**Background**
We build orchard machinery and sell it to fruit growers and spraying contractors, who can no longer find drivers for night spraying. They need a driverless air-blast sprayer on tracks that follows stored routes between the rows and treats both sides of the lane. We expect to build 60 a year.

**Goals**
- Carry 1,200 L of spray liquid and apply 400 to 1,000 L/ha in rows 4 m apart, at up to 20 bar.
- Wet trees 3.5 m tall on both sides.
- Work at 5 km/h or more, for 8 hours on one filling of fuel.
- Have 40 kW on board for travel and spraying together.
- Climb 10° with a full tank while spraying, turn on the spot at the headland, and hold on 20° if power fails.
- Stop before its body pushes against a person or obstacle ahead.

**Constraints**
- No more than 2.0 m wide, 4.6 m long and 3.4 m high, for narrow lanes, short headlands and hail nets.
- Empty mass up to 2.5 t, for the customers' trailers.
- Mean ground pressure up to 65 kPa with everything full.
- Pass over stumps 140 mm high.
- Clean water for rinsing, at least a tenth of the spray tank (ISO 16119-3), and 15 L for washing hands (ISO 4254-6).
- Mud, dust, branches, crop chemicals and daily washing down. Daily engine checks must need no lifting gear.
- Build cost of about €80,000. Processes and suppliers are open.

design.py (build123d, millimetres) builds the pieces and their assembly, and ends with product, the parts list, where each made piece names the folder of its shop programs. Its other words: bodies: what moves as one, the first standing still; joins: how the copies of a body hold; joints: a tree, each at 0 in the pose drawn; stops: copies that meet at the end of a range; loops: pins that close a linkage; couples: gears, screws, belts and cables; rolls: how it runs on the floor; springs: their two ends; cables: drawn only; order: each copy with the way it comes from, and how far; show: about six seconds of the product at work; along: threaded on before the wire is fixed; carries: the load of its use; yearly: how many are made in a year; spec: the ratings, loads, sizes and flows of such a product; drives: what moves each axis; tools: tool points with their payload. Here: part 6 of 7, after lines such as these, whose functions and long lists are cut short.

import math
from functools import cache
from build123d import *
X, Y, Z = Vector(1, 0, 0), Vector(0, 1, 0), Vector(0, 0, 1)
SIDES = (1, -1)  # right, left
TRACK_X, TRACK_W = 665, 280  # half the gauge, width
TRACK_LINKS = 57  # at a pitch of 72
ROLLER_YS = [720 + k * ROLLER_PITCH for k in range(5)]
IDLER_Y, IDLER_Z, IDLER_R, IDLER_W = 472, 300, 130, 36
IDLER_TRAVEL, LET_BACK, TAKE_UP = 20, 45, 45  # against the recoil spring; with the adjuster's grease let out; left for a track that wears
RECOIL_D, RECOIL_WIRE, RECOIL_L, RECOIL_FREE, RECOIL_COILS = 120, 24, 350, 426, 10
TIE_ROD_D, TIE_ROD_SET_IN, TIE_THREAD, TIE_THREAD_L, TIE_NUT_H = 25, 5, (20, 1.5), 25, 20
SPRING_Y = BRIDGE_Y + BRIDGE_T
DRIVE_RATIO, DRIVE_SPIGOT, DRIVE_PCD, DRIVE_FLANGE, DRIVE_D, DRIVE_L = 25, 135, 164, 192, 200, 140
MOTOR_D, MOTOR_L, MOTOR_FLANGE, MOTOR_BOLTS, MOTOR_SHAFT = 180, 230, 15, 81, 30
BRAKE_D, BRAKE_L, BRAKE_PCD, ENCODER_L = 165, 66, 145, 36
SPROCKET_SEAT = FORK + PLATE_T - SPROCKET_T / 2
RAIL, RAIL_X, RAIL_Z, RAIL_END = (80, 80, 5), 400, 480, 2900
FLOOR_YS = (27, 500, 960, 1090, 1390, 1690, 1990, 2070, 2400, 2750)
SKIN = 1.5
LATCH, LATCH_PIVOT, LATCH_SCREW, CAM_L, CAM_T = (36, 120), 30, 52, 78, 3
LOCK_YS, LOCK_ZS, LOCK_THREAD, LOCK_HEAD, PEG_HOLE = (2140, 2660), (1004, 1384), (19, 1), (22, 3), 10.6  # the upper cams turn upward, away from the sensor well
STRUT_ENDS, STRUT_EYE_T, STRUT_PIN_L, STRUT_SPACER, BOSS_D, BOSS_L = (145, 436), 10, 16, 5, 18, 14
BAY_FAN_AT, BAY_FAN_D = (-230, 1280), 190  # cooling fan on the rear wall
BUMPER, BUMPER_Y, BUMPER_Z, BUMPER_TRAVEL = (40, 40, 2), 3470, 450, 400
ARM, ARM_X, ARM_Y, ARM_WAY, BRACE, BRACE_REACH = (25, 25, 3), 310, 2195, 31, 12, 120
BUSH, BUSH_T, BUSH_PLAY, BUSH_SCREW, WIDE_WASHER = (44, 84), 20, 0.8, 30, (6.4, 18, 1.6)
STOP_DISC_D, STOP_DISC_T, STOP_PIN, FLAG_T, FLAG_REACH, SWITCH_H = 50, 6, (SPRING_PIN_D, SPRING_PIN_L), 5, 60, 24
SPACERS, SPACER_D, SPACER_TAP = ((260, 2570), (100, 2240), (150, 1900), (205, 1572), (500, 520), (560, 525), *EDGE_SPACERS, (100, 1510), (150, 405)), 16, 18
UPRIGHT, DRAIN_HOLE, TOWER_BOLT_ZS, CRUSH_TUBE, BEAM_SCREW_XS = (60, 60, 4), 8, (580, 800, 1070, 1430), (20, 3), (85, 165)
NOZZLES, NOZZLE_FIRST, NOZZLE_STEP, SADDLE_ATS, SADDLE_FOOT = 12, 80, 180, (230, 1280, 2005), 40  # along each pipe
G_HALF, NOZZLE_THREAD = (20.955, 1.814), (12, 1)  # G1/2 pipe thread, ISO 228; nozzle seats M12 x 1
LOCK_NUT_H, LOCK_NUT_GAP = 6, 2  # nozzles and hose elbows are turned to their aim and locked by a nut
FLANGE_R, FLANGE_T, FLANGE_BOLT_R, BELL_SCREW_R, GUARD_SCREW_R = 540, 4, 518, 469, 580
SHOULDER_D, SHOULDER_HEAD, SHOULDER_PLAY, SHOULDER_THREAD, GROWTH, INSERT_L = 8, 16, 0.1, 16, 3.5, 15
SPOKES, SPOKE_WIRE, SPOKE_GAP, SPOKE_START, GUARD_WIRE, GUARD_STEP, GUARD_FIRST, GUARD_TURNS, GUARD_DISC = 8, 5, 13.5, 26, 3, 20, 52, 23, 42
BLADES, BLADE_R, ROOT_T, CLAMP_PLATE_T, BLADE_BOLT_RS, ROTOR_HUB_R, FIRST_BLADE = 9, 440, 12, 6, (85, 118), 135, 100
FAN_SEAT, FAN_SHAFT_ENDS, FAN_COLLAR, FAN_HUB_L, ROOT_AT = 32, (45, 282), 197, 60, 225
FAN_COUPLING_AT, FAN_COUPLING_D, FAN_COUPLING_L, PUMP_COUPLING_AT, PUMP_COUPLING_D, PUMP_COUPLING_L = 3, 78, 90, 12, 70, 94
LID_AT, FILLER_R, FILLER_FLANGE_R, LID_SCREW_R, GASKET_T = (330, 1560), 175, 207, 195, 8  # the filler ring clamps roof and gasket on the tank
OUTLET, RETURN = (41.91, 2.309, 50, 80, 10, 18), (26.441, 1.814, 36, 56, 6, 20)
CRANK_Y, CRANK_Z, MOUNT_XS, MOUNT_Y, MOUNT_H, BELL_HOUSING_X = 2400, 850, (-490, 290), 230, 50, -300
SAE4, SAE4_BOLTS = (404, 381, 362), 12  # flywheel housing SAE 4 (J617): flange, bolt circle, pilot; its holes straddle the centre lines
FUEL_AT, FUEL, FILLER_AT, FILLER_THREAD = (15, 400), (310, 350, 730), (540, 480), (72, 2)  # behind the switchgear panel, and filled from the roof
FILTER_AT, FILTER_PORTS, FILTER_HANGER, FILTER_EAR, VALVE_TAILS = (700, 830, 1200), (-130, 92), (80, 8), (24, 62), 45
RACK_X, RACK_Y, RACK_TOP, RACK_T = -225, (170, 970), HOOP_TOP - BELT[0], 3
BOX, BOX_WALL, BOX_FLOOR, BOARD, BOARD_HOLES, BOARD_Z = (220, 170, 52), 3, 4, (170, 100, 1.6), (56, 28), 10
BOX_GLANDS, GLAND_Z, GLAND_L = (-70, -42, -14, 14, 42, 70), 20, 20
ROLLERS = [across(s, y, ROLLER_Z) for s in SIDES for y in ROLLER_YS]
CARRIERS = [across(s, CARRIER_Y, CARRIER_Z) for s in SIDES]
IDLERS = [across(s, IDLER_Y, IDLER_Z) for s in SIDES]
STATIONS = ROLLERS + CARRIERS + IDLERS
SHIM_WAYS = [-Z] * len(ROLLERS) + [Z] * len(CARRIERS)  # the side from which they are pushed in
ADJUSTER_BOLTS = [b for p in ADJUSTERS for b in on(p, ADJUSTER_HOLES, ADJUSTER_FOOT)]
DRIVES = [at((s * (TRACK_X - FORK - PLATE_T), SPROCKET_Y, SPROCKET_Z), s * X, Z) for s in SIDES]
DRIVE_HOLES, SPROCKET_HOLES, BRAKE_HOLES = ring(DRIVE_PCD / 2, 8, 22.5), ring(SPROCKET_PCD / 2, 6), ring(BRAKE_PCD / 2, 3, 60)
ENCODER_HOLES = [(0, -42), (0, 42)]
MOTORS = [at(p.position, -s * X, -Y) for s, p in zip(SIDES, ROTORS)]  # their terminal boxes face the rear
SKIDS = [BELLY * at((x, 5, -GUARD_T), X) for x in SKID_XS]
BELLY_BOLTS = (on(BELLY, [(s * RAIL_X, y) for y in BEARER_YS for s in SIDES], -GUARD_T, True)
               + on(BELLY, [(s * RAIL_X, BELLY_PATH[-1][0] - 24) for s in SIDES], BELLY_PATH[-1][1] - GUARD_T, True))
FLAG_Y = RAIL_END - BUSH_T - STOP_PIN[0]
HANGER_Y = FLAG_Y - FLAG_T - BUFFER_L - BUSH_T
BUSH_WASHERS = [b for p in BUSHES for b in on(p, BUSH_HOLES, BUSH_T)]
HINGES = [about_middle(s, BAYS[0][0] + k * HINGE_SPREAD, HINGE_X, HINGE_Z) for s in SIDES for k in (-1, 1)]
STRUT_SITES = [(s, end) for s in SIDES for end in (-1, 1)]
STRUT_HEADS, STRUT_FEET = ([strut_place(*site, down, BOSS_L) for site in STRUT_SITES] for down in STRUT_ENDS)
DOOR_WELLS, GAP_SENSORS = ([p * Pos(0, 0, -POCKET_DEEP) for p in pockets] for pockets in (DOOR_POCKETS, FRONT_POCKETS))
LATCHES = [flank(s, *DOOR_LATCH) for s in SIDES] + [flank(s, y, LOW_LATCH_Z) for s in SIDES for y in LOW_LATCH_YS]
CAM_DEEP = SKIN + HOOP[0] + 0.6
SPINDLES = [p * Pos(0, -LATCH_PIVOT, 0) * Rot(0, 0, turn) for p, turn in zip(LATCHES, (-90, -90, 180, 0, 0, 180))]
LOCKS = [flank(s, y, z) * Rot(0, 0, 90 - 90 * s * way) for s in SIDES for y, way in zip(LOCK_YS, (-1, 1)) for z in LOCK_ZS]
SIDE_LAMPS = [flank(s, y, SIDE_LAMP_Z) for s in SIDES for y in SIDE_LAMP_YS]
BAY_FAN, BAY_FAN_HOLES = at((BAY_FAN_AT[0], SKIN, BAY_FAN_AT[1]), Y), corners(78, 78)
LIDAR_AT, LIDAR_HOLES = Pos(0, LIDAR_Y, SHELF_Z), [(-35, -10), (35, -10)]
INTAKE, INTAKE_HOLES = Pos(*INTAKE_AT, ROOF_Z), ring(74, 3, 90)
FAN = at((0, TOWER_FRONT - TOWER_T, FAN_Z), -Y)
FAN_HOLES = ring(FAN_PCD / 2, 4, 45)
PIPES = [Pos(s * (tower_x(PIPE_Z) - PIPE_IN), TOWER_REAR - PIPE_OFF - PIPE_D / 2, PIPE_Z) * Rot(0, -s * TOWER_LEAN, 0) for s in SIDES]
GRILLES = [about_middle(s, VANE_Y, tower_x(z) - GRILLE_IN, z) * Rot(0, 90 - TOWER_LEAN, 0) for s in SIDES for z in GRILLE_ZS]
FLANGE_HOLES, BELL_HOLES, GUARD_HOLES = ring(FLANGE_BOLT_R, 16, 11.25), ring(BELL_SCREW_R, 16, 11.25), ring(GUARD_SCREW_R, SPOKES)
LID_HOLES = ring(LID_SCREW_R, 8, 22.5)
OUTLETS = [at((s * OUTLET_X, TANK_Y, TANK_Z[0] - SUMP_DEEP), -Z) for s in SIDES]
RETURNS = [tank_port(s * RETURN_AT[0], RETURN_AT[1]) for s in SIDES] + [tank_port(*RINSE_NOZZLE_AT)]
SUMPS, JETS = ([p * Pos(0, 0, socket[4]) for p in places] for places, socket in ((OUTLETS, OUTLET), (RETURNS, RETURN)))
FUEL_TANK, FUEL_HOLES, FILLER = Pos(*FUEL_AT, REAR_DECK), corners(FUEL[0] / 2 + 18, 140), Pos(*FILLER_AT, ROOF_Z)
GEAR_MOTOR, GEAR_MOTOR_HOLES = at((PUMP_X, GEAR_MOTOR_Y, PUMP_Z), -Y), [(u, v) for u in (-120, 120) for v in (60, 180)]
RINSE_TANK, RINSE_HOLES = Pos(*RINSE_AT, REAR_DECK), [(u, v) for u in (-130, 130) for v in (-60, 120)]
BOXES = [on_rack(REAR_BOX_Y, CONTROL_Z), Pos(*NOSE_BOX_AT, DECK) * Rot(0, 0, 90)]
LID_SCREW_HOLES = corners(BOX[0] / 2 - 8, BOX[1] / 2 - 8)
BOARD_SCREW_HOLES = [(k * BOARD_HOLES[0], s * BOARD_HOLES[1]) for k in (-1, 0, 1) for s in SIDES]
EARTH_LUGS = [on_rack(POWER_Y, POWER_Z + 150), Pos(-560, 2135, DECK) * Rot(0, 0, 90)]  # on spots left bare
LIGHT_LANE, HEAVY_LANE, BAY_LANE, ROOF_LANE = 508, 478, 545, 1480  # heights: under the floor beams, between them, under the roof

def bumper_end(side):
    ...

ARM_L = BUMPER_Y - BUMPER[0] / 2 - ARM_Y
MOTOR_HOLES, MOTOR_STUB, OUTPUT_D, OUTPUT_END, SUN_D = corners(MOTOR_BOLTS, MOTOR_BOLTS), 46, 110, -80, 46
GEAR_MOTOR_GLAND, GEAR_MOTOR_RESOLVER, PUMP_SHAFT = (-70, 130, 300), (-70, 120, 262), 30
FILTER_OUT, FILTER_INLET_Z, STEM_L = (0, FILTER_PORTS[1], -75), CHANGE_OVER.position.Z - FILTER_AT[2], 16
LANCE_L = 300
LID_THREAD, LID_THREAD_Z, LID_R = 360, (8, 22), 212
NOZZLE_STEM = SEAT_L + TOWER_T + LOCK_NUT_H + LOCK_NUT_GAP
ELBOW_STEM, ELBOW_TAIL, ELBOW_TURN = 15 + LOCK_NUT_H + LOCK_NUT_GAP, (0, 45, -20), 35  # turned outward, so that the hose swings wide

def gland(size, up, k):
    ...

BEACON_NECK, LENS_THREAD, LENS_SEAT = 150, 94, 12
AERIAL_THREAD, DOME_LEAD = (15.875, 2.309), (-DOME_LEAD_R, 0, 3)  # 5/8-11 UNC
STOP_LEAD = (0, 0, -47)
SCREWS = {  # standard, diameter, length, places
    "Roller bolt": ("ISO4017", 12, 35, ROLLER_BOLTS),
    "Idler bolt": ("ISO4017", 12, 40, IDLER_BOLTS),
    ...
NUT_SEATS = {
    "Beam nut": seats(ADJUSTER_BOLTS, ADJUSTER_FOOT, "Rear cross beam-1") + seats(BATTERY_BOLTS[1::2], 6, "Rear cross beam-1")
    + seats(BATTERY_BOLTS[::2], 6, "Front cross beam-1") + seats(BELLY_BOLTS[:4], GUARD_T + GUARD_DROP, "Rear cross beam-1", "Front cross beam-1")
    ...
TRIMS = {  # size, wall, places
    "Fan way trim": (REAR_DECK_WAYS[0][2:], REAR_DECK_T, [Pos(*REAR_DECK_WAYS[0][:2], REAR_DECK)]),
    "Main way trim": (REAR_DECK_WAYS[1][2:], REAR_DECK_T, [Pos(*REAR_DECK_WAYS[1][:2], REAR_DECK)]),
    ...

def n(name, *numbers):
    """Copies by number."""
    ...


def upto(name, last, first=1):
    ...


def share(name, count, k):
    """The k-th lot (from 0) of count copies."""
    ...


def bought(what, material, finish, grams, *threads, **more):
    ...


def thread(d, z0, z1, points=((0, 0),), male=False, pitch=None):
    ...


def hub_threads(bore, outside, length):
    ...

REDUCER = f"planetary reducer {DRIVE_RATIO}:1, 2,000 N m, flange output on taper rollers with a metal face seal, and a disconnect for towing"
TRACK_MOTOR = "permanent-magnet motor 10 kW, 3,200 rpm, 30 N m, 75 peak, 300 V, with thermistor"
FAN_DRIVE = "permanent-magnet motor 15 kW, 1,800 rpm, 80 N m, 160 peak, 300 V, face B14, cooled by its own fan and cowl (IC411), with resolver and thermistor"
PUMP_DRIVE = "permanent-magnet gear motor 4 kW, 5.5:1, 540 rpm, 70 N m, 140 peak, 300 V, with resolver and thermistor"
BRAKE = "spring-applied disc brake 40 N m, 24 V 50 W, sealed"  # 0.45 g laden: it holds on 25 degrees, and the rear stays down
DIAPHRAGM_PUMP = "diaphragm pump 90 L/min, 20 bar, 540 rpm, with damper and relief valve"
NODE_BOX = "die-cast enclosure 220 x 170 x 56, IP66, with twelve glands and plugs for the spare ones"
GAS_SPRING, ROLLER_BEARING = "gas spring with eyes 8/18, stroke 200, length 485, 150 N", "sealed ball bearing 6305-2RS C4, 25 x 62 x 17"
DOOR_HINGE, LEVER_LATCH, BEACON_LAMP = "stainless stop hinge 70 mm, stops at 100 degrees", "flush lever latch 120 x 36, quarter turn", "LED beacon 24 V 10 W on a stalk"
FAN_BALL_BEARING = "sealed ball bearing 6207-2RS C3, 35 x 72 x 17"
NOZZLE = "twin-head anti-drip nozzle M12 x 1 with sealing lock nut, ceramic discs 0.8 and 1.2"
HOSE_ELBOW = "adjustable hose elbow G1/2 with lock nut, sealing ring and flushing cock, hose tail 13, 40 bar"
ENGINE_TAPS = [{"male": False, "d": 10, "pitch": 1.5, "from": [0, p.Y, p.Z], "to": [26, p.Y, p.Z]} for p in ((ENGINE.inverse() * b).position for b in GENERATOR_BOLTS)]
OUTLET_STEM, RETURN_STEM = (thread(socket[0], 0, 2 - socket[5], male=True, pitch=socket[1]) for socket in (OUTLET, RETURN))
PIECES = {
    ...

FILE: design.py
    "Fan bearing outer": bought(FAN_BALL_BEARING, "bearing steel", "steel", 180),
    "Hub nut": bought("all-metal lock nut M24 x 1.5", "steel", "zinc steel", 80, thread(24, 0, 15, pitch=1.5)),
    "Tie nut": bought("all-metal lock nut M20 x 1.5, class 10", "steel", "zinc steel", 70, thread(TIE_THREAD[0], 0, TIE_NUT_H, pitch=TIE_THREAD[1])),
    "Circlip": bought("shaft circlip DIN 471 35 x 1.5, groove 33 x 1.6", "spring steel", "blackened spring steel", 4.066, flexible=True),
    "Key": bought("parallel key DIN6885 A 10 x 8 x 40, steel C45", "steel C45", "steel", 24),
    **{name: bought(f"flanged shoulder bolt M6 x {SHOULDER_THREAD}, shoulder {SHOULDER_D} x {grip + SHOULDER_PLAY}", "stainless steel", "stainless steel", 11, thread(6, 0, -SHOULDER_THREAD, male=True))
       for name, grip in (("Ring screw", FLANGE_T), ("Guard bolt", SPOKE_WIRE))},
    "Eye bolt": bought("eye bolt DIN580 M10, 230 kg, steel C15E, zinc-plated", "forged steel C15E", "zinc steel", 93, thread(10, 0, -17, male=True)),
    "Strut pin": bought("stainless shoulder screw 8 x 16, M6, like ISO 7379", "stainless steel", "stainless steel", 13.5, thread(6, 0, -11, male=True)),
    "Strut spacer": bought(f"nylon spacer 8.2 x 14 x {STRUT_SPACER}", "PA6", "black plastic", 0.6),
    "Strut tube": bought(GAS_SPRING, "mild steel S235", "black paint", 158),
    "Strut rod": bought(GAS_SPRING, "steel C35", "chrome", 115),
    "Earth lug": bought("tubular cable lug M6, 16 mm2", "copper", "tin", 6),
    "Tube plug": bought("ribbed plug for tube 40 x 40 x 2", "LDPE", "black plastic", 10),
    "Track": bought(f"rubber track {TRACK_W} x 72 x {TRACK_LINKS}, with steel cords and cores", "rubber", "black rubber", 82000),
    "Track adjuster": bought("grease cylinder for a track tensioner, bore 40, stroke 90, with a fill and bleed nipple on each side", "steel", "black paint", 2900),
    "Reducer case": bought(REDUCER, "ductile iron", "black paint", 24000, thread(10, 0, -24, DRIVE_HOLES), thread(10, -DRIVE_L, 18 - DRIVE_L, MOTOR_HOLES)),
    "Reducer output": bought(REDUCER, "steel", "black paint", 13000, thread(12, SPROCKET_SEAT, SPROCKET_SEAT - 26, SPROCKET_HOLES)),
    "Reducer sun": bought(REDUCER, "steel", "steel", 500),
    "Track motor": bought(TRACK_MOTOR, "aluminium", "dark grey paint", 23000, thread(8, MOTOR_L, MOTOR_L - 18, BRAKE_HOLES)),
    "Track rotor": bought(TRACK_MOTOR, "steel", "steel", 9500),
    "Brake magnet": bought(BRAKE, "steel", "zinc steel", 6500, thread(4, BRAKE_L, BRAKE_L - 12, ENCODER_HOLES)),
    "Brake disc": bought(BRAKE, "steel", "steel", 700),
    "Encoder": bought("magnetic shaft encoder, sine and cosine, 5 V, IP67", "aluminium", "black paint", 220),
    "Bumper switch": bought("flat inductive safety switch, two channels, 24 V, on within 6 mm and off beyond 12", "PBT", "yellow plastic", 120),
    "Traction battery": bought("lithium iron phosphate battery 307 V 23.5 Ah, 7.2 kWh, with fuse, two contactors, cell protection, thermistors and CAN", "steel", "dark grey paint", 78000),
    "Starter battery": bought("sealed lead starter battery 12 V 45 Ah, JIS B24", "PP", "black plastic", 12000),
    "Battery fuse": bought("covered battery terminal clamp with fuses of 300 A and 60 A", "PA6", "red plastic", 180),
    "Bay fan": bought(f"axial fan {BAY_FAN_D}, 24 V 50 W, 600 m3/h, IP68, with two guards", "PA6", "black plastic", 1100, thread(5, 0, 12, BAY_FAN_HOLES)),
    "Engine mount": bought("rubber engine mount 75 x 50, M12 stud and tapped hole", "rubber", "black rubber", 460,
                           thread(12, 0, -37, male=True), thread(12, MOUNT_H, MOUNT_H - 14)),
    "Engine": bought("diesel engine 44 kW, four cylinders, liquid-cooled, SAE 4", "cast iron", "#35506e paint", 190000, ENGINE_TAPS),
    "Generator": bought("permanent-magnet generator 40 kW with active rectifier, voltage and current set over CAN, 270 to 345 V, SAE 4", "steel", "grey paint", 92000),
    "Radiator": bought("radiator with shroud for 44 kW", "aluminium", "black paint", 19000),
    "Silencer": bought("lagged exhaust silencer 160 x 440", "stainless steel", "stainless steel", 7000),
    "Air cleaner": bought("dry air cleaner 170 x 260 with brass inserts", "PP", "black plastic", 2200, thread(6, -SKIN, -18, INTAKE_HOLES)),
    "Rain cap": bought("rain cap with a band clamp, for a 70 mm air inlet", "PP", "black plastic", 180),
    "Fuel tank": bought("diesel tank 75 L with filler stub 38 and sender", "HDPE", "black plastic", 7500),
    "Fuel filler": bought("flush fuel filler M72 x 2 with gasket, vented cap and hose tail 38", "PA6", "black plastic", 150, thread(FILLER_THREAD[0], 0, -20, male=True, pitch=FILLER_THREAD[1])),
    "Filler nut": bought("back nut M72 x 2", "PA6", "black plastic", 30, thread(FILLER_THREAD[0], 0, 12, pitch=FILLER_THREAD[1])),
    "Inverter": bought("motor inverter 300 V, 60 A, 120 peak, CAN, safe torque off, with a fan on its heat sink, IP67", "aluminium", "aluminium", 4200),
    "Power module": bought("power-sharing module 300 V 200 A: isolator, fuses, precharge, two contactors, insulation monitor, converter 24 V 40 A", "aluminium", "aluminium", 9000),
    "Navigation computer": bought("navigation computer 24 V 40 W with RTK receiver, inertial unit and modem", "aluminium", "black paint", 1900),
    "Motion controller": bought("safety vehicle controller 24 V 8 W with five pulsed two-channel inputs, speed monitor, safety outputs and the radio stop's receiver", "aluminium", "black paint", 1100),
    "Node box": bought(NODE_BOX, "aluminium", "grey paint", 900, thread(4, BOX[2], BOX[2] - 14, LID_SCREW_HOLES), thread(3, BOARD_Z, 2, BOARD_SCREW_HOLES)),
    "Node lid": bought("gasketed lid for the enclosure 220 x 170", "aluminium", "grey paint", 350),
    "Outlet nut": bought("weld-on tank socket G1 1/4", "HDPE", "black plastic", 40, thread(OUTLET[0], OUTLET[4], OUTLET[4] - OUTLET[5], pitch=OUTLET[1])),
    "Agitator nut": bought("weld-on tank socket G3/4", "HDPE", "black plastic", 20, thread(RETURN[0], RETURN[4], RETURN[4] - RETURN[5], pitch=RETURN[1])),
    "Sump manifold": bought("fly-nut manifold G1 1/4 with gasket, hose tails 32 and 19", "PP", "black plastic", 160, OUTLET_STEM),
    "Level elbow": bought("fly-nut elbow G1 1/4 with gasket and a level transmitter 24 V 1 W, 0 to 1 m", "PP", "black plastic", 220, OUTLET_STEM),
    "Agitator jet": bought("stirring jet G3/4 with check valve, gasket and a fly-nut tee, hose tails 19", "PP", "black plastic", 70, RETURN_STEM),
    "Agitator elbow": bought("stirring jet G3/4 with check valve, gasket and a fly-nut elbow, hose tail 19", "PP", "black plastic", 60, RETURN_STEM),

    "Outlet valve": bought("bulkhead ball valve G3/4 for draining, with cap and hose tail 19", "PP", "black plastic", 160, thread(RETURN[0], 0, -22, male=True, pitch=RETURN[1])),
    "Drain nut": bought("back nut G3/4", "PP", "black plastic", 10, thread(RETURN[0], 0, 12, pitch=RETURN[1])),
    "Filler ring": bought("tank filler ring 360 with gasket and strainer basket", "PP", "black plastic", 900, thread(LID_THREAD, 4, LID_THREAD_Z[1], male=True, pitch=6)),
    "Tank lid": bought("vented screw lid 360", "PP", "black plastic", 1100, thread(LID_THREAD, *LID_THREAD_Z, pitch=6)),
    "Filler gasket": bought(f"flat gasket {2 * FILLER_R} x {2 * FILLER_FLANGE_R} x {GASKET_T} for a filler ring, soft NBR", "rubber NBR", "black rubber", 330),
    "Suction filter": bought("suction filter 120 L/min, 50 mesh, with a mounting ear, inlet G1 1/4 and hose tail 32", "PP", "black plastic", 1500,
                             thread(OUTLET[0], FILTER_INLET_Z, FILTER_INLET_Z + STEM_L + 4, [(0, FILTER_PORTS[0])], pitch=OUTLET[1])),
    "Change-over valve": bought("three-way ball valve with a shut position, fly nut G1 1/4 with gasket, hose tails 32 and 25", "PP", "black plastic", 650,
                                thread(OUTLET[0], 0, -STEM_L, male=True, pitch=OUTLET[1])),
    "Rinse tank": bought("water tank 120 L with a vented cap, four inserts M8 and an outlet elbow, hose tail 25", "HDPE", "#e8e6da plastic", 8000, thread(8, 0, 16, RINSE_HOLES)),
    "Hand-wash tank": bought("hand-wash tank 15 L with cap and tap", "HDPE", "#e8e6da plastic", 1400),
    "Rinsing nozzle": bought("spinning tank-rinsing nozzle 20 L/min on a lance of 300, G3/4 with gasket and check valve, hose tail 13", "PP", "black plastic", 150, RETURN_STEM),
    "Pump gear motor": bought(PUMP_DRIVE, "aluminium", "#35506e paint", 31000),
    "Gear motor output": bought(PUMP_DRIVE, "steel", "steel", 4000),
    "Pump coupling": bought("jaw coupling 160 N m, keyed bores 30", "aluminium", "aluminium", 650, hub_threads(PUMP_SHAFT, PUMP_COUPLING_D, PUMP_COUPLING_L)),
    "Pump": bought(DIAPHRAGM_PUMP, "aluminium", "red paint", 18000),
    "Pump crank": bought(DIAPHRAGM_PUMP, "steel", "steel", 2700),
    "Valve block": bought("spray control unit 40 bar, 24 V 40 W: filter, rinsing valve, regulator, flow meter, pressure sensor, two section valves", "PA6-GF30", "black plastic", 6500),
    "Nozzle": bought(NOZZLE, "brass", "brass", 170, thread(NOZZLE_THREAD[0], 0, -NOZZLE_STEM, male=True, pitch=NOZZLE_THREAD[1])),
    "Nozzle nut": bought(NOZZLE, "brass", "brass", 10, thread(NOZZLE_THREAD[0], 0, LOCK_NUT_H, pitch=NOZZLE_THREAD[1])),
    "Pipe saddle": bought("one-hole pipe saddle 50", "stainless steel", "stainless steel", 45),
    "Hose elbow": bought(HOSE_ELBOW, "stainless steel", "stainless steel", 180, thread(G_HALF[0], 0, ELBOW_STEM, male=True, pitch=G_HALF[1])),
    "Elbow nut": bought(HOSE_ELBOW, "stainless steel", "stainless steel", 14, thread(G_HALF[0], 0, LOCK_NUT_H, pitch=G_HALF[1])),
    "Fan motor": bought(FAN_DRIVE, "aluminium", "dark grey paint", 36000, thread(10, 0, 22, FAN_HOLES)),
    "Fan rotor": bought(FAN_DRIVE, "steel", "steel", 18000),
    "Fan coupling": bought("jaw coupling 325 N m, keyed bores 32", "aluminium", "aluminium", 800, hub_threads(FAN_SEAT, FAN_COUPLING_D, FAN_COUPLING_L)),
    "Gap sensor": bought("ultrasonic tree-gap sensor 24 V 1 W, 6 m", "PBT", "dark grey plastic", 160),
    "Latch housing": bought(LEVER_LATCH, "zinc", "black paint", 190),
    "Latch lever": bought(LEVER_LATCH, "zinc", "black paint", 120, thread(5, 0.2 - CAM_DEEP - CAM_T, 10 - CAM_DEEP)),
    "Cam lock": bought("quarter-turn cam lock M19 x 1 for a square key", "stainless steel", "stainless steel", 65,
                       thread(LOCK_THREAD[0], 0, -22, male=True, pitch=LOCK_THREAD[1]), thread(5, 0.2 - CAM_DEEP - CAM_T, 10 - CAM_DEEP)),
    "Cam lock nut": bought("thin nut M19 x 1 of a cam lock", "stainless steel", "stainless steel", 4, thread(LOCK_THREAD[0], 0, 4, pitch=LOCK_THREAD[1])),
    "Hinge roof leaf": bought(DOOR_HINGE, "stainless steel", "stainless steel", 100),
    "Hinge door leaf": bought(DOOR_HINGE, "stainless steel", "stainless steel", 70),
    "Lidar": bought("lidar, 16 lines, 24 V 10 W", "aluminium", "grey paint", 850, thread(6, 0, 14, LIDAR_HOLES)),
    "Camera": bought("stereo camera 24 V 5 W, IP67", "aluminium", "black paint", 520),
    "Radar": bought("safety radar 24 V 4 W, protective field 2 m, warning field 4 m, with CAN and two pulsed safety outputs", "PBT", "dark grey plastic", 230),
    "Head lamp": bought("LED light bar 24 V 40 W, flush", "aluminium", "white plastic", 1000),
    "Side lamp": bought("LED strip lamp 24 V 6 W", "PC", "white plastic", 140),
    "Tail lamp": bought("LED tail lamp 24 V 2 W", "PC", "red plastic", 90),
    "Service socket": bought("capped service socket, IP67", "PA6", "black plastic", 90),
    "Stop button": bought("mushroom stop button 22 mm, latching", "PA6", "red plastic", 30, thread(22, -0.5, -18, male=True, pitch=1.5)),
    "Stop contacts": bought("contact block with fixing ring for a 22 mm stop button, 2 NC", "PA6", "grey plastic", 35, thread(22, -SKIN, -20, pitch=1.5)),
    "Beacon base": bought(BEACON_LAMP, "PA6", "black plastic", 420, thread(LENS_THREAD, BEACON_NECK, BEACON_NECK + LENS_SEAT, male=True, pitch=2)),
    "Beacon lens": bought(BEACON_LAMP, "PC", "red plastic", 130, thread(LENS_THREAD, BEACON_NECK, BEACON_NECK + LENS_SEAT, pitch=2)),
    "Satellite dome": bought("RTK satellite aerial 150, 5/8-11", "ASA", "white plastic", 400, thread(AERIAL_THREAD[0], 0, 24, pitch=AERIAL_THREAD[1])),
    "Long aerial bolt": bought("hexagon bolt 5/8-11 x 3", "stainless steel", "stainless steel", 150, thread(AERIAL_THREAD[0], 0, -76.2, male=True, pitch=AERIAL_THREAD[1])),
    "Short aerial bolt": bought("hexagon bolt 5/8-11 x 3/4", "stainless steel", "stainless steel", 65, thread(AERIAL_THREAD[0], 0, -19.05, male=True, pitch=AERIAL_THREAD[1])),
    "Modem aerial": bought("stub aerial for the modem, M12", "ASA", "white plastic", 50, thread(12, 0, -18, male=True)),
    "Radio aerial": bought("stub aerial 868 MHz for radio stop and remote control, M12", "ASA", "white plastic", 50, thread(12, 0, -18, male=True)),
}

# ---- What moves, and how
HANDS = ("right", "left")
WHEELS = [f"{hand} roller {k + 1}" for hand in HANDS for k in range(len(ROLLER_YS))] + [f"{hand} {kind}" for kind in ("top roller", "idler") for hand in HANDS]
HUBS = upto("Roller hub", 10) + upto("Carrier hub", 2) + upto("Idler hub", 2)
AXLES = upto("Roller axle", 12) + upto("Idler axle", 2)
COLLARS = [share("Dirt collar", 2, k) for k in range(12)] + [share("Idler collar", 2, k) for k in range(2)]
NIPPLES = [[]] * 12 + [n("Grease nipple", k) for k in (1, 2)]
RIMS = [share("Roller wheel", 2, k) for k in range(10)] + [[copy] for copy in upto("Carrier wheel", 2) + upto("Idler wheel", 2)]
DOOR_LEAVES = ("Right door-1", "Left door-1")
BODIES = {"frame": ["Rear cross beam-1"]}
JOINTS, LOOPS, COUPLES, STOPS_AT, SPRINGS, DRIVEN, JOINS = [], [], [], [], [], [], []
NUT_COPIES = [(f"{name}-{k + 1}", place, host) for name, nuts in NUT_SEATS.items() for k, (place, host) in enumerate(nuts)]


def nuts_in(*hosts):
    """The rivet nuts, with their places, in these copies or in all copies of these pieces."""
    return {copy: place for copy, place, host in NUT_COPIES if host in hosts or host.rsplit("-", 1)[0] in hosts}


def bearings(ring_, k):
    """The inner or outer rings in the k-th wheel."""
    return share(f"Idler bearing {ring_}", 2, k - len(ROLLERS + CARRIERS)) if "idler" in WHEELS[k] else share(f"Roller bearing {ring_}", 2, k)


def joint(name, kind, on_body, place, axis, copies_, **more):
    BODIES[name] = copies_
    JOINTS.append({"name": name, "type": kind, "on": on_body, "moves": name, "at": list(place.position), "axis": list(axis), **more})


def join(kind, firsts, seconds):
    """Joins copies pair by pair; a single copy is joined to all the others."""
    count = max(len(firsts), len(seconds))
    JOINS.extend([firsts[k * len(firsts) // count], seconds[k * len(seconds) // count], kind] for k in range(count))


for k, (s, hand) in enumerate(zip(SIDES, HANDS)):
    one, idler = k + 1, 12 + k
    joint(f"{hand} sprocket", "hinge", "frame", DRIVES[k], -X, n("Reducer output", one) + n("Sprocket", one) + share("Sprocket bolt", 6, k))
    joint(f"{hand} rotor", "hinge", "frame", MOTORS[k], -X, n("Reducer sun", one) + n("Track rotor", one) + n("Brake disc", one))
    COUPLES.append({"follows": f"{hand} rotor", "drive": f"{hand} sprocket", "ratio": DRIVE_RATIO, "between": n("Reducer sun", one) + n("Reducer output", one), "unit": True})
    DRIVEN.append({"joint": f"{hand} sprocket", "by": n("Track motor", one) + n("Track rotor", one), "rated": 710, "peak": 1780, "speed": 760, "brake": True})
    joint(f"{hand} tensioner", "slide", "frame", IDLERS[k], Y, sum((n(name, one) for name in ("Yoke bridge", "Tie rod", "Tie nut", "Recoil spring")), []) + [AXLES[idler]]
          + sum((share(name, 2, k) for name in ("Yoke cheek", "Idler slider", "Slider keeper", "Idler bolt")), []) + bearings("inner", idler) + COLLARS[idler] + share("Seal sleeve", 2, idler),
          range=[0, IDLER_TRAVEL])
    STOPS_AT += [{"joint": f"{hand} tensioner", "at": 0, "between": n("Tie nut", one) + n("Spring cup", one)},
                 {"joint": f"{hand} tensioner", "at": IDLER_TRAVEL, "between": n("Tie rod", one) + n("Track adjuster", one)}]
    SPRINGS.append({"copy": f"Recoil spring-{one}", "from": ["frame", [s * TRACK_X, SPRING_Y + RECOIL_L, IDLER_Z]],
                    "to": [f"{hand} tensioner", [s * TRACK_X, SPRING_Y, IDLER_Z]]})
    SPRINGS.append({"copy": f"Bumper spring-{one}", "from": ["frame", [s * ARM_X, HANGER_Y + BUSH_T, BUMPER_Z]], "to": ["bumper", [s * ARM_X, FLAG_Y - FLAG_T, BUMPER_Z]]})
    joint(f"{hand} door", "hinge", "frame", HINGES[2 * k], -s * Y, [DOOR_LEAVES[k]] + n("Button well", one) + n("Stop button", one) + n("Stop contacts", one) + n("Latch housing", one)
          + sum((share(name, 2, k) for name in ("Hinge door leaf", "Latch screw", "Latch nut", "Door rib", "Strut spacer", "Strut pin")), [])
          + share("Hinge door screw", 4, k) + list(nuts_in(DOOR_LEAVES[k])),
          range=[0, 100], after={f"{hand} latch": 90}, holds_by=n("Strut tube", 2 * k + 1) + n("Strut rod", 2 * k + 1))
    for i, end in enumerate(("rear", "front"), 2 * k):
        joint(f"{hand} {end} strut", "hinge", f"{hand} door", STRUT_HEADS[i], Y, n("Strut tube", i + 1))
        joint(f"{hand} {end} strut rod", "slide", f"{hand} {end} strut", STRUT_FEET[i], Plane(STRUT_FEET[i]).x_dir, n("Strut rod", i + 1))
        LOOPS.append({"between": [f"{hand} {end} strut rod", "frame"], "at": list(STRUT_FEET[i].position), "axis": list(Y)})
    joint(f"{hand} latch", "hinge", f"{hand} door", SPINDLES[k], Plane(SPINDLES[k]).z_dir, n("Latch lever", one) + n("Latch cam", one) + n("Cam screw", one),
          range=[0, 90], holds_by=n("Latch housing", one) + n("Latch lever", one))
for k, name in enumerate(WHEELS):
    hand = name.split()[0]
    joint(name, "hinge", f"{hand} tensioner" if "idler" in name else "frame", STATIONS[k], -X, [HUBS[k]] + RIMS[k] + bearings("outer", k) + share("Seal case", 2, k) + NIPPLES[k])
    COUPLES.append({"follows": name, "drive": f"{hand} sprocket", "between": [RIMS[k][-1], f"Sprocket-{HANDS.index(hand) + 1}"], "belt": f"Track-{HANDS.index(hand) + 1}"})
    join("press", [HUBS[k]], RIMS[k] + bearings("outer", k) + share("Seal case", 2, k))
    join("press", COLLARS[k], share("Seal sleeve", 2, k))
joint("fan", "hinge", "frame", FAN, -Y, sum((n(name) for name in ("Fan shaft", "Fan rotor", "Fan coupling", "Circlip", "Fan hub", "Blade clamp", "Hub washer", "Hub nut")), [])
      + upto("Fan bearing inner", 2) + upto("Key", 2) + upto("Coupling screw", 2) + upto("Fan blade", BLADES) + upto("Blade bolt", 2 * BLADES))
joint("pump", "hinge", "frame", GEAR_MOTOR, Y, n("Gear motor output") + n("Pump coupling") + n("Pump crank") + n("Coupling screw", 3, 4))
joint("bumper", "slide", "frame", Pos(0, RAIL_END, BUMPER_Z), -Y, n("Bumper bar")
      + sum((upto(name, 2) for name in ("Bumper arm", "Bumper brace", "Tube plug", "Stop disc", "Stop pin", "Switch flag")), []), range=[0, BUMPER_TRAVEL])
STOPS_AT += [{"joint": "bumper", "at": 0, "between": ["Stop pin-1", "Guide bush-1"]}, {"joint": "bumper", "at": BUMPER_TRAVEL, "between": ["Stop disc-1", "Front plate-1"]}]
DRIVEN += [{"joint": "fan", "by": ["Fan motor-1", "Fan rotor-1"], "rated": 80, "peak": 160, "speed": 10800},
           {"joint": "pump", "by": ["Pump gear motor-1", "Gear motor output-1"], "rated": 70, "peak": 140, "speed": 3240}]

# ---- Welds: MIG on chassis, yokes and bumper; TIG on nose, tower and pipes; resistance welds on guard, tips and ledge; hot-plate welds on the tank, from outside
CROSS_PAIR, VANE_NAMES = ["Rear cross beam-1", "Front cross beam-1"], ("First vane", "Second vane", "Third vane", "Fourth vane")
ALL_VANES = sum((upto(name, 2) for name in VANE_NAMES), []) + upto("Short vane", 4)
ALL_GRILLES = upto("Outlet grille", len(GRILLES))
for k in range(2):
    one = k + 1
    for name in ("Inner plate", "Outer plate"):
        join("weld", n(name, one), CROSS_PAIR + n("Beam top", one))
    join("weld", share("Idler horn", 2, k), (n("Outer plate", one) + n("Inner plate", one))[::SIDES[k]])
    join("weld", share("Rail post", 2, k), CROSS_PAIR)
    join("weld", n("Rail", one), share("Rail post", 2, k) + upto("Floor beam", len(FLOOR_YS)) + n("Front plate") + n("Upright", one) + n("Guide hanger", one))
    for name in ("Drive gusset", "Short gusset"):
        join("weld", n(name, one), n("Inner plate", one) + n("Front cross beam"))
    for name in ("Upper horn rib", "Lower horn rib"):
        join("weld", n(name, one), n("Idler horn", 2 + k) + n("Inner plate", one) + n("Rear cross beam"))
    join("weld", n("Rail haunch", one), n("Rail", one) + CROSS_PAIR)
    join("weld", share("Lashing eye", 2, k), n("Rail", one))
    join("weld", n("Sill", one), upto("Floor beam", len(FLOOR_YS)) + n("Lower post", *range(one, 9, 2)) + [("Right tail bracket-1", "Left tail bracket-1")[k]])
    join("weld", n("Sill", one), n("Rear deck") + n("Front deck"))
    join("weld", share("Cradle rib", 4, k), upto("Floor beam", 7, 4))
    join("weld", share("Cradle rib", 4, k), n("Tank cradle", one))
    join("weld", n("Rear cant rail", one), n("Roof bar", 1, 2))
    join("weld", n("Front cant rail", one), n("Roof bar", 3, 4))
    join("weld", n("Belt rail", one), n("Upper post", one, one + 2))
    join("weld", n("Girth rail", one), share("Lower post", 2, one))
    join("weld", n("Girth tie", one), n("Lower post", one + 2, one + 4))
    join("weld", share("Strut boss", 2, k), n("Upper post", one, one + 2))
    join("weld", share("Door rib", 2, k), [DOOR_LEAVES[k]])
    join("weld", n("Upright", one), n("Fan bridge") + n("Tower beam") + n("Tower tie", one) + n("Upright cap", one) + share("Crush tube", len(TOWER_BOLT_ZS), k))
    join("weld", n("Yoke bridge", one), share("Yoke cheek", 2, k) + n("Tie rod", one))
    join("weld", n("Bumper brace", one), n("Bumper arm", one) + n("Bumper bar"))
    join("weld", n("Spray pipe", one), n("Pipe cap", one) + n("Pipe foot", one) + share("Nozzle seat", NOZZLES, k))
    join("weld", n("Tip cap", one), share("Tip plate", 2, k))
    join("weld", n("Well half", one), n("Nose front") + n("Well back"))
join("weld", upto("Lower post", 8), upto("Upper post", 8))
join("weld", upto("Upper post", 8), upto("Roof bar", 4))
join("weld", upto("Tower tie", 2), n("Roof bar"))
join("weld", n("Belt rail", 3), n("Roof bar", 1, 2) + n("Switchgear panel"))
join("weld", n("Panel stiffener"), n("Switchgear panel"))
join("weld", n("Drain tab"), n("Floor beam"))
join("weld", upto("Guard spacer", len(BELLY_BOLTS)) + upto("Guard bearer", 2) + upto("Skid", len(SKIDS)), n("Belly guard"))
join("weld", n("Rear deck"), n("Floor beam", 1, 2, 3) + n("Switchgear panel") + n("Valve stand"))
join("weld", n("Filter hanger"), n("Rear cant rail"))
join("weld", n("Front deck"), n("Floor beam", 8, 9, 10) + n("Front plate") + n("Battery tray") + n("Air baffle"))
join("weld", n("Air baffle"), n("Girth rail", 2) + n("Roof bar", 4))
join("weld", upto("Bumper arm", 2), n("Bumper bar"))
join("weld", upto("Stop disc", 2), upto("Bumper arm", 2))
join("weld", upto("Button well", 2), DOOR_LEAVES)
join("weld", upto("Sensor well", 2), n("Upper post", 7, 8))
join("weld", n("Drip ledge"), n("Vent panel"))
join("weld", n("Nose front"), n("Right cheek") + n("Left cheek") + n("Lidar shelf"))
join("weld", n("Tower front wall"), n("Tower floor") + ALL_VANES + ALL_GRILLES)
join("weld", n("Right tank cell"), n("Left tank cell"))
for name in ("Outlet nut", "Agitator nut"):
    join("weld", upto(name, 2), n("Right tank cell") + n("Left tank cell"))
join("weld", n("Agitator nut", 3), n("Right tank cell"))
join("weld", upto("Guard spoke", SPOKES), n("Guard spiral"))
join("weld", upto("Guard spoke", SPOKES), n("Guard disc"))
JOINS += [[copy, host, "crimp"] for copy, _, host in NUT_COPIES]
join("press", upto("Tube plug", 2), n("Bumper bar"))
join("press", upto("Stop pin", 2), upto("Bumper arm", 2))
join("crimp", upto("Ring insert", len(BELL_HOLES + GUARD_HOLES)), n("Fan ring"))
join("press", upto("Fan bearing inner", 2), n("Fan shaft"))
join("press", upto("Fan bearing outer", 2), n("Fan housing"))
join("snap", upto("Grommet", 4), n("Firewall") + n("Air baffle") + n("Middle roof") + n("Front roof"))
join("snap", upto("Hose grommet", 2), n("Rear wall"))
join("snap", n("Neck grommet"), n("Rear roof"))
join("clamp", n("Rain cap"), n("Air cleaner"))
join("clamp", n("Battery fuse"), n("Starter battery"))


# ---- Order of assembly
def put(names, way, travel):
    return [{"put": list(names), "from": list(way), "travel": travel}]


def one_by_one(names, way, travel):
    return [step for name in names for step in put([name], way, travel)]


def by_path(names, *moves):
    return [{"put": list(names), "path": [list(move) for move in moves]}]


def pair(name, travel):
    """The right and the left copy, each from its own side."""
    return [step for k, s in enumerate(SIDES) for step in put(n(name, k + 1), s * X, travel)]


def along(names, places, travel):
    """Copies that come down the z axis of their places; those that come the same way share a step."""
    ways = {}
    for name, place in zip(names, places):
        ways.setdefault(tuple(round(v, 5) + 0.0 for v in Plane(place).z_dir), []).append(name)
    return [step for way, group_ in ways.items() for step in put(group_, way, travel)]


def drive(name, first=1, last=None):
    _, _, length, places = SCREWS[name]
    last = last or len(places)
    return along(upto(name, last, first), places[first - 1:last], length + 4)


def set_nuts(*hosts):
    nuts = nuts_in(*hosts)
    return along(nuts, nuts.values(), 22)


def group(name, first, *steps):
    """What is built on a bench, starting from the copies first."""
    return [{"group": name, "steps": [{"put": list(first)}] + sum(steps, [])}]


def chassis_order():
    steps = [{"put": CROSS_PAIR}] + pair("Inner plate", 300) + put(upto("Beam top", 2), Z, 200) + pair("Outer plate", 100)
    steps += put(n("Idler horn", 1, 3), X, 100) + put(n("Idler horn", 2, 4), -X, 100) + put(upto("Drive gusset", 2) + upto("Short gusset", 2), Y, 400)
    for k, s in enumerate(SIDES):
        steps += put(n("Upper horn rib", k + 1) + n("Lower horn rib", k + 1), -s * X, 100)
    for name, count in (("Rail post", 4), ("Rail", 2), ("Rail haunch", 2), ("Floor beam", len(FLOOR_YS))):
        steps += put(upto(name, count), Z, 300)
    steps += pair("Sill", 100) + put(n("Front plate"), Y, 100) + put(n("Right tail bracket") + n("Left tail bracket"), -Y, 400)
    steps += put(upto("Guide hanger", 2) + upto("Lashing eye", 4) + n("Drain tab"), -Z, 150)
    for names in (n("Rear deck") + upto("Cradle rib", 8) + n("Front deck"), upto("Tank cradle", 2), n("Switchgear panel") + n("Valve stand") + n("Battery tray"), upto("Lower post", 8),
                  upto("Girth rail", 2) + upto("Girth tie", 2), upto("Upper post", 8)):
        steps += put(names, Z, 1000)
    steps += by_path(n("Air baffle"), -X * 150, Z * 1000)
    for names in (upto("Roof bar", 4), upto("Rear cant rail", 2) + upto("Front cant rail", 2) + n("Belt rail", 3), upto("Upright", 2), upto("Tower tie", 2), upto("Upright cap", 2)):
        steps += put(names, Z, 1000)
    steps += pair("Belt rail", 100) + put(n("Fan bridge") + n("Tower beam"), -Y, 200) + put(upto("Crush tube", 8), -Y, 80) + along(upto("Strut boss", 4), STRUT_FEET, 30)
    steps += put(n("Panel stiffener") + n("Filter hanger"), X, 100) + along(upto("Sensor well", 2), GAP_SENSORS, 100)
    nuts, hidden = nuts_in(*(copy for step in steps for copy in step["put"])), upto("Beam nut", len(ADJUSTER_BOLTS))  # set after the frame is coated
    nuts = {copy: place for copy, place in nuts.items() if copy not in hidden}
    steps += put(hidden, -Y, 700) + along(nuts, nuts.values(), 22)
    for name, (_, _, places) in TRIMS.items():
        steps += along(upto(name, len(places)), places, 20)
    return steps + put(n("Grommet", 2), X, 10) + along(upto("Earth lug", 2), EARTH_LUGS, 20) + drive("Earth screw")


def running_gear_order():
    steps = put(upto("Guide bush", 4), -Z, 200) + along(upto("Bush washer", 8), BUSH_WASHERS, 10) + drive("Bush screw")
    steps += put(upto("Engine mount", 4), Z, 100) + put(upto("Mount nut", 4), -Z, 50) + put(upto("Track adjuster", 2), -Y, 700) + drive("Adjuster bolt")
    for k, name in enumerate(WHEELS):
        ends, (first, second) = (X, -X), zip(bearings("inner", k), bearings("outer", k))
        seals = zip(share("Seal case", 2, k), share("Seal sleeve", 2, k))
        steps += group(name, [HUBS[k]], *(put([rim], way, 120) for rim, way in zip(RIMS[k], [-X] if name == "left idler" else ends)), one_by_one(NIPPLES[k], -Y, 12),
                       put(first, X, 40), put([AXLES[k]], -X, 180), put(second, -X, 60), *(put(seal, way, 40) for seal, way in zip(seals, ends)),
                       *(put([collar], way, 40) for collar, way in zip(COLLARS[k], ends)))
        if "idler" not in name:
            steps += by_path(["@" + name], Z * 45, Y * 140, SIDES[k % 2] * X * 300) if "top" in name else put(["@" + name], -Z, 250)
            steps += put(share("Shim", 2, k), SHIM_WAYS[k], 70)
    steps += drive("Roller bolt")
    for k, (s, hand) in enumerate(zip(SIDES, HANDS)):
        one = k + 1
        steps += group(f"{hand} yoke", n("Yoke bridge", one), put(n("Tie rod", one), Y, 50), put(n("Yoke cheek", 2 * k + 1), X, 30), put(n("Yoke cheek", 2 * k + 2), -X, 30),
                       one_by_one(n("Recoil spring", one) + n("Spring cup", one) + n("Tie nut", one), Y, 380),  # a press holds the spring while the nut goes on
                       put([f"@{hand} idler"], -Y, 300),
                       *(put(n(name, 2 * k + i), way, 30) for name in ("Idler slider", "Slider keeper") for i, way in ((1, X), (2, -X))), drive("Idler bolt", 2 * k + 1, 2 * k + 2))
        steps += by_path([f"@{hand} yoke"], -Y * 370, (0, -45, -60), -Z * 400)
        steps += group(f"{hand} drive", n("Reducer case", one) + n("Reducer output", one) + n("Reducer sun", one),
                       put(n("Track motor", one) + n("Track rotor", one), -s * X, 80), drive("Motor bolt", 4 * k + 1, 4 * one),
                       put(n("Brake magnet", one) + n("Brake disc", one), -s * X, 110), drive("Brake screw", 3 * k + 1, 3 * one),
                       put(n("Encoder", one), -s * X, 40), drive("Encoder screw", 2 * k + 1, 2 * one))
        steps += by_path([f"@{hand} drive"], -s * X * 165, -Z * 500)
    steps += drive("Drive bolt") + pair("Sprocket", 200) + drive("Sprocket bolt")
    steps += [{"put": n("Track", k), "in_place": "wound"} for k in (1, 2)]  # levered over the wheels from the side, with the adjuster let back
    steps += pair("Window cover", 100) + drive("Cover bolt") + put(n("Traction battery"), -Z, 400) + drive("Battery bolt")
    steps += group("bumper", n("Bumper bar"), put(upto("Bumper arm", 2), -Y, 50), put(upto("Bumper brace", 2), Z, 50), along(upto("Tube plug", 2), [bumper_end(s) for s in SIDES], 30),
                   put(upto("Stop disc", 2), -Y, ARM_L))
    steps += put(upto("Switch flag", 2), -Z, 200) + put(upto("Bumper spring", 2), -Z, 200) + put(["@bumper"], Y, 800)
    for k, s in enumerate(SIDES):  # the flag is held back while its pin is driven in
        steps += put(n("Stop pin", k + 1), -s * X, 130)
    steps += put(upto("Bumper switch", 2), -Z, 150) + drive("Switch screw")
    steps += group("belly guard", n("Belly guard"), put(upto("Guard spacer", len(BELLY_BOLTS)) + upto("Guard bearer", 2), Z, 40), put(upto("Skid", len(SKIDS)), -Z, 40))
    return steps + put(["@belly guard"], -Z, 300) + drive("Belly bolt")


def machinery_order():
    steps = group("engine set", n("Engine"), put(n("Generator"), -X, 50), one_by_one(upto("Generator bolt", SAE4_BOLTS), -X, 40))
    steps += put(["@engine set"], Z, 1000) + drive("Mount bolt") + put(n("Radiator"), X, 500) + put(n("Silencer"), Z, 200) + drive("Front deck bolt")
    steps += by_path(n("Starter battery", 1), Z * 30, -X * 300) + by_path(n("Starter battery", 2), Z * 30, -X * 300)
    steps += put(n("Battery clamp"), Z, 220) + drive("Clamp bolt") + put(n("Battery fuse"), Z, 40)
    for k, place in enumerate(BOXES):
        out = Plane(place).z_dir
        steps += group(f"node {k + 1}", n("Node box", k + 1), put(n("Node board", k + 1), out, 70), drive("Board screw", 6 * k + 1, 6 * k + 6),
                       put(n("Node lid", k + 1), out, 30), drive("Lid screw", 4 * k + 1, 4 * k + 4))
    steps += put(["@node 2"], Y, 400) + drive("Nose box screw") + put(["@node 1"], -X, 200)
    steps += put(upto("Inverter", 4) + n("Power module") + n("Navigation computer") + n("Motion controller"), -X, 200) + drive("Rack screw")
    steps += put(n("Firewall"), Z, 1000) + drive("Firewall screw") + put(n("Grommet", 1), -Y, 10)
    steps += put(n("Rear wall"), X, 1800) + drive("Wall screw") + set_nuts("Rear wall") + put(upto("Hose grommet", 2), -Y, 10)
    steps += by_path(n("Bay fan"), Y * 70, -X * 200, Z * 400) + drive("Bay fan screw")
    steps += group("pump set", n("Pump") + n("Pump crank"), put(n("Pump coupling"), -Y, 100), put(n("Pump gear motor") + n("Gear motor output"), -Y, 100),
                   drive("Coupling screw", 3, 4))
    steps += by_path(["@pump set"], -X * 60, Z * 1000) + by_path(n("Hand-wash tank"), Z * 130, X * 150, Z * 900) + drive("Rear deck bolt", len(FUEL_HOLES) + 1)
    steps += put(n("Coupling guard"), Z, 400) + drive("Coupling guard bolt")
    steps += group("tank", n("Right tank cell"), put(n("Left tank cell"), -X, 50), along(upto("Outlet nut", 2) + upto("Agitator nut", 3), OUTLETS + RETURNS, 30),
                   put(n("Sump manifold") + n("Level elbow"), -Z, 30))
    steps += put(n("Valve block"), Z, 700) + drive("Valve screw") + put(["@tank"], Z, 1000)
    steps += by_path(n("Agitator jet") + n("Agitator elbow"), Plane(JETS[0]).z_dir * 140, Z * 1000) + by_path(n("Rinsing nozzle"), Plane(JETS[2]).z_dir * (LANCE_L + 110), Z * 400)
    steps += group("filter", n("Suction filter"), put(n("Change-over valve"), -Z, 30)) + put(["@filter"], X, 300) + drive("Filter bolt")
    steps += put(n("Outlet valve"), -Y, 80) + put(n("Drain nut"), Y, 60)
    return steps + put(upto("Tank strap", 2), Z, 100) + drive("Strap screw") + put(n("Filler gasket"), Z, 50)


def tower_order():
    steps = group("tower front", n("Tower front wall"), put(n("Tower floor") + ALL_VANES, -Y, 150), put(ALL_GRILLES, -Y, 150),
                  put(upto("Tower spacer", 2 * len(SPACERS)), -Y, 150), drive("Front spacer screw"))
    steps += put(["@tower front"], -Y, 300) + drive("Tower bolt") + put(upto("Tower nut", 8), Y, 30) + drive("Tower beam screw")
    fan_bearing = lambda i: n("Fan bearing inner", i) + n("Fan bearing outer", i)
    steps += group("spindle", n("Fan housing"), put(fan_bearing(1), Y, 140), put(fan_bearing(2), -Y, 40), put(n("Fan shaft"), -Y, 200), put(n("Circlip"), Y, 120),
                   by_path(n("Key", 1), X * 8, Y * 120), put(n("Fan coupling"), Y, 120), put(n("Key", 2), X, 30))
    steps += put(["@spindle"], -Y, 200) + by_path(n("Fan motor") + n("Fan rotor"), Y * 320, Z * 800) + drive("Fan bolt") + put(upto("Coupling screw", 2), -Z, 50)
    steps += put(n("Fuel tank"), Z, 1000) + drive("Rear deck bolt", 1, len(FUEL_HOLES)) + put(n("Rinse tank"), Z, 1000) + drive("Rinse tank bolt")
    steps += group("fan ring", n("Fan ring"), put(upto("Ring insert", len(BELL_HOLES)), Y, 20), put(upto("Ring insert", len(BELL_HOLES) + SPOKES, len(BELL_HOLES) + 1), -Y, 20))
    for k, place in enumerate(PIPES):
        up = Plane(place).z_dir
        steps += group(f"{HANDS[k]} pipe", n("Spray pipe", k + 1), put(n("Pipe cap", k + 1), up, 30), put(n("Pipe foot", k + 1), -up, 30),
                       put(share("Nozzle seat", NOZZLES, k), Y, 20), put(n("Hose elbow", k + 1) + n("Elbow nut", k + 1), -up, 30))
        steps += group(f"{HANDS[k]} tip", share("Tip plate", 2, k), set_nuts(*share("Tip plate", 2, k)), put(n("Tip cap", k + 1), Z, 100))
        steps += group(f"{HANDS[k]} notch", n("Notch channel", k + 1), set_nuts(*n("Notch channel", k + 1)))
    steps += group("tower rear", n("Tower rear wall"), set_nuts("Tower rear wall"), put(["@right pipe"], -Y, 100), put(["@left pipe"], -Y, 100),
                   put(upto("Nozzle", 2 * NOZZLES) + upto("Nozzle nut", 2 * NOZZLES), Y, 30),
                   put(upto("Pipe saddle", 6), -Y, 80), drive("Saddle screw"), put(n("Ring flange"), -Y, 100), drive("Flange bolt"), put(upto("Flange nut", 16), -Y, 16),
                   put(["@fan ring"], -Y, 100), put(upto("Ring screw", len(BELL_HOLES)), Y, 25))
    steps += put(["@tower rear"], -Y, 500)
    for first in (0, len(SPACERS)):  # the last two of each side lie behind the ring's flare
        last = first + len(SPACERS)
        steps += drive("Rear spacer screw", first + 1, last - 2)
        steps += by_path(n("Rear spacer screw", last - 1), -Y * 20, Z * 200) + by_path(n("Rear spacer screw", last), -Y * 20, -Z * 200)
    steps += one_by_one(["@right notch", "@left notch", "@right tip", "@left tip"], Z, 500) + drive("Tower top screw")
    steps += group("rotor", n("Fan hub"), put(upto("Fan blade", BLADES), -Y, 120), put(n("Blade clamp"), -Y, 60), drive("Blade bolt"))
    steps += put(["@rotor"], -Y, 400) + put(n("Hub washer"), -Y, 300) + put(n("Hub nut"), -Y, 300)
    steps += group("guard", n("Guard spiral") + n("Guard disc"), put(upto("Guard spoke", SPOKES), -Y, 30))
    return steps + put(["@guard"], -Y, 100) + put(upto("Guard bolt", SPOKES), -Y, 25)


CAM_LIFTS = (("Latch cam", CAM_T + 0.1), ("Cam screw", 15))  # until each is off its spindle


def latch_order(k):
    out = Plane(LATCHES[k]).z_dir
    return put(n("Latch housing", k + 1) + n("Latch lever", k + 1), out, 60) + drive("Latch screw", 2 * k + 1, 2 * k + 2) + put(share("Latch nut", 2, k), -out, 12)

def body_order():
    steps = put(upto("Tail lamp", 2), -Y, 40) + drive("Tail lamp screw") + put(upto("Service socket", 2), -Y, 40) + drive("Socket screw")
    steps += group("nose", n("Nose front"), put(n("Right cheek"), X, 50), put(n("Left cheek"), -X, 50), put(n("Lidar shelf"), Y, 150), one_by_one(upto("Well half", 2) + n("Well back"), -Y, 200),
                   set_nuts("Nose front", "Well back"), put(n("Lidar"), Y, 150), drive("Lidar screw"), put(upto("Head lamp", 2) + n("Camera") + n("Radar") + n("Stop button", 3), Y, 200),
                   drive("Nose unit screw"), put(n("Stop contacts", 3), -Y, 40))
    steps += put(["@nose"], Y, 400) + drive("Nose screw")
    for k, (s, hand) in enumerate(zip(SIDES, HANDS)):
        out = Plane(DOOR_WELLS[k]).z_dir
        steps += group(f"{hand} hatch", [f"{hand.title()} hatch-1"], latch_order(2 + 2 * k), latch_order(3 + 2 * k)) + put([f"@{hand} hatch"], s * X, 200)
        steps += group(f"{hand} vent", n("Vent panel", k + 1), put(n("Drip ledge"), X, 30) * (s > 0),
                       put(share("Cam lock", 4, k), out, 50), put(share("Cam lock nut", 4, k), -out, 50))
        steps += group(f"{hand} door", [DOOR_LEAVES[k]], put(share("Door rib", 2, k), -s * X, 40), set_nuts(DOOR_LEAVES[k]), put(n("Button well", k + 1), -out, 30),
                       put(n("Stop button", k + 1), out, 80), put(n("Stop contacts", k + 1), -out, 40), latch_order(k))
        steps += put([f"@{hand} door"], s * X, 200)
    for name, lift in CAM_LIFTS:
        for k, place in enumerate(LATCHES):
            out, up, side = Plane(place).z_dir, Plane(place).y_dir, math.copysign(1, place.position.X)
            onward = (up * 300, -side * X * 150, Z * 400) if k < 2 else (Y * 70 * (-1) ** k, Z * 450, side * X * 300)
            steps += by_path(n(name, k + 1), -out * lift, *onward)
    for k, place in enumerate(STRUT_HEADS):
        off, inward = Plane(place).z_dir, -STRUT_SITES[k][0] * X
        for names in (n("Strut spacer", k + 1, k + 5), n("Strut tube", k + 1) + n("Strut rod", k + 1)):
            steps += by_path(names, off, inward * 190, Z * 600)
        steps += by_path(n("Strut pin", k + 1, k + 5), off * 40, inward * 25, -off * 32, inward * 165, Z * 600)
    steps += along(upto("Gap sensor", 2), GAP_SENSORS, 80) + drive("Gap sensor screw") + drive("Vent panel screw") + along(["@right vent", "@left vent"], GAP_SENSORS, 200)
    for name, lift in CAM_LIFTS:
        for k, place in enumerate(LOCKS, len(LATCHES) + 1):
            (x, _, z), lock, side = (place * Pos(0, 0, -CAM_DEEP - lift)).position, Plane(place), math.copysign(1, place.position.X)
            steps += by_path(n(name, k), -lock.z_dir * lift, -lock.x_dir * 140, (side * 690 - x, 0, 1380 - z), -side * X * 65, Z * 400)
    steps += pair("Rear skirt", 100) + drive("Skirt screw") + pair("Middle panel", 200) + drive("Middle panel screw")
    steps += set_nuts("Middle panel") + along(upto("Side lamp", 4), SIDE_LAMPS, 30) + drive("Side lamp screw")
    steps += group("rear roof", n("Rear roof"), put(upto("Eye bolt", 2) + n("Modem aerial") + n("Radio aerial") + n("Fuel filler") + n("Neck grommet"), Z, 70),
                   put(upto("Eye nut", 2) + upto("Aerial nut", 2) + n("Filler nut"), -Z, 70))
    steps += group("middle roof", n("Middle roof"), put(n("Grommet", 3), Z, 10), put(n("Long aerial bolt"), -Z, 90), put(n("Aerial mast"), Z, 90), put(n("Satellite dome", 1), Z, 40))
    steps += group("front roof", n("Front roof"), set_nuts("Front roof"), put(n("Grommet", 4), Z, 10), put(n("Short aerial bolt") + n("Air cleaner"), -Z, 40), drive("Cleaner screw"),
                   put(n("Satellite dome", 2) + n("Rain cap") + n("Beacon base") + n("Beacon lens"), Z, 40), drive("Beacon screw"))
    steps += one_by_one(["@rear roof", "@middle roof", "@front roof"], Z, 400) + drive("Roof screw")
    steps += put(n("Filler ring"), Z, 250) + put(upto("Filler screw", len(LID_HOLES)), Z, 30) + put(n("Tank lid"), Z, 60)
    for k in range(4):
        steps += put(n("Hinge roof leaf", k + 1) + n("Hinge door leaf", k + 1), Z + SIDES[k // 2] * X, 60)
    return steps + drive("Hinge roof screw") + drive("Hinge door screw")


# They are tied to the frame every 300 mm and before each plug, and each hose has a clip on its tail; ties and clips are left off
BEND = 4  # radius of a bend, in diameters
BEHIND_RACK, BESIDE_RACK = RACK_X + 42, RACK_X - 53
# A stop button's lead hangs in a loop along its door's hinge, between a tie under the cant rail and one on the door
DOOR_LOOP, DOOR_LOOP_ANGLE, DOOR_LOOP_LEG = ((720, 770, 1445), (745, 440, 1480)), 60, 52  # the corners before and after it, how steeply it hangs, from a corner to its tie
POWER_CABLE, SIGNAL_CABLE, SAFETY_CABLE, EARTH_CABLE, HOSE = "orange rubber", "black rubber", "yellow rubber", "green rubber", "grey rubber"


def spot(place, point=(0, 0, 0)):
    return (place * Pos(point)).position


def way_from(start, *moves):
    """Corners of a way. A move is a point, or the coordinates that change."""
    points = [Vector(start)]
    for move in moves:
        points.append(Vector(*(move.get(axis, v) for axis, v in zip("xyz", points[-1]))) if isinstance(move, dict) else Vector(move))
    return points


def cable(d, finish, points, body="frame"):
    """Straight runs with round bends."""
    ways = [(b - a).normalized() for a, b in zip(points, points[1:])]
    through = [(points[0], ways[0])]
    for before, corner, after, come, go in zip(points, points[1:], points[2:], ways, ways[1:]):
        back = min(BEND * d * math.tan(math.radians(come.get_angle(go) / 2)), (corner - before).length - 1, (after - corner).length - 1)
        through += [(corner - come * back, come), (corner + go * back, go)]
    through.append((points[-1], ways[-1]))
    return {"d": d, "finish": finish, "through": [[body, list(p), list(way)] for p, way in through]}


def plug(place, size, up, k):
    return spot(place, gland(size, up, k))


def terminal(box, side, k):
    """The terminal behind a node box's gland."""
    return spot(BOXES[box], (BOX_GLANDS[k], side * BOARD[1] / 2, GLAND_Z))


def arrive(place, point, out, run):
    """The last straight run into a port, which faces out in its unit's axes."""
    return spot(place, Vector(point) + Vector(out) * run), spot(place, point)


def door_lead(side, door_body, start, stop):
    """From the roof lane to the button in a door."""
    before, after = (Vector(side * x, y, z) for x, y, z in DOOR_LOOP)
    fall, rise = (-Y.rotate(Axis.X, way * DOOR_LOOP_ANGLE) * DOOR_LOOP_LEG for way in SIDES)
    fixed = cable(6, SIGNAL_CABLE, start[:-1] + way_from(start[-1], dict(z=ROOF_LANE), dict(x=side * 630), dict(y=before.Y), before, before + fall))
    moving = cable(6, SIGNAL_CABLE, way_from(after - rise, after, *arrive(stop, STOP_LEAD, -Z, 55)), door_body)
    return {**fixed, "through": fixed["through"] + moving["through"]}
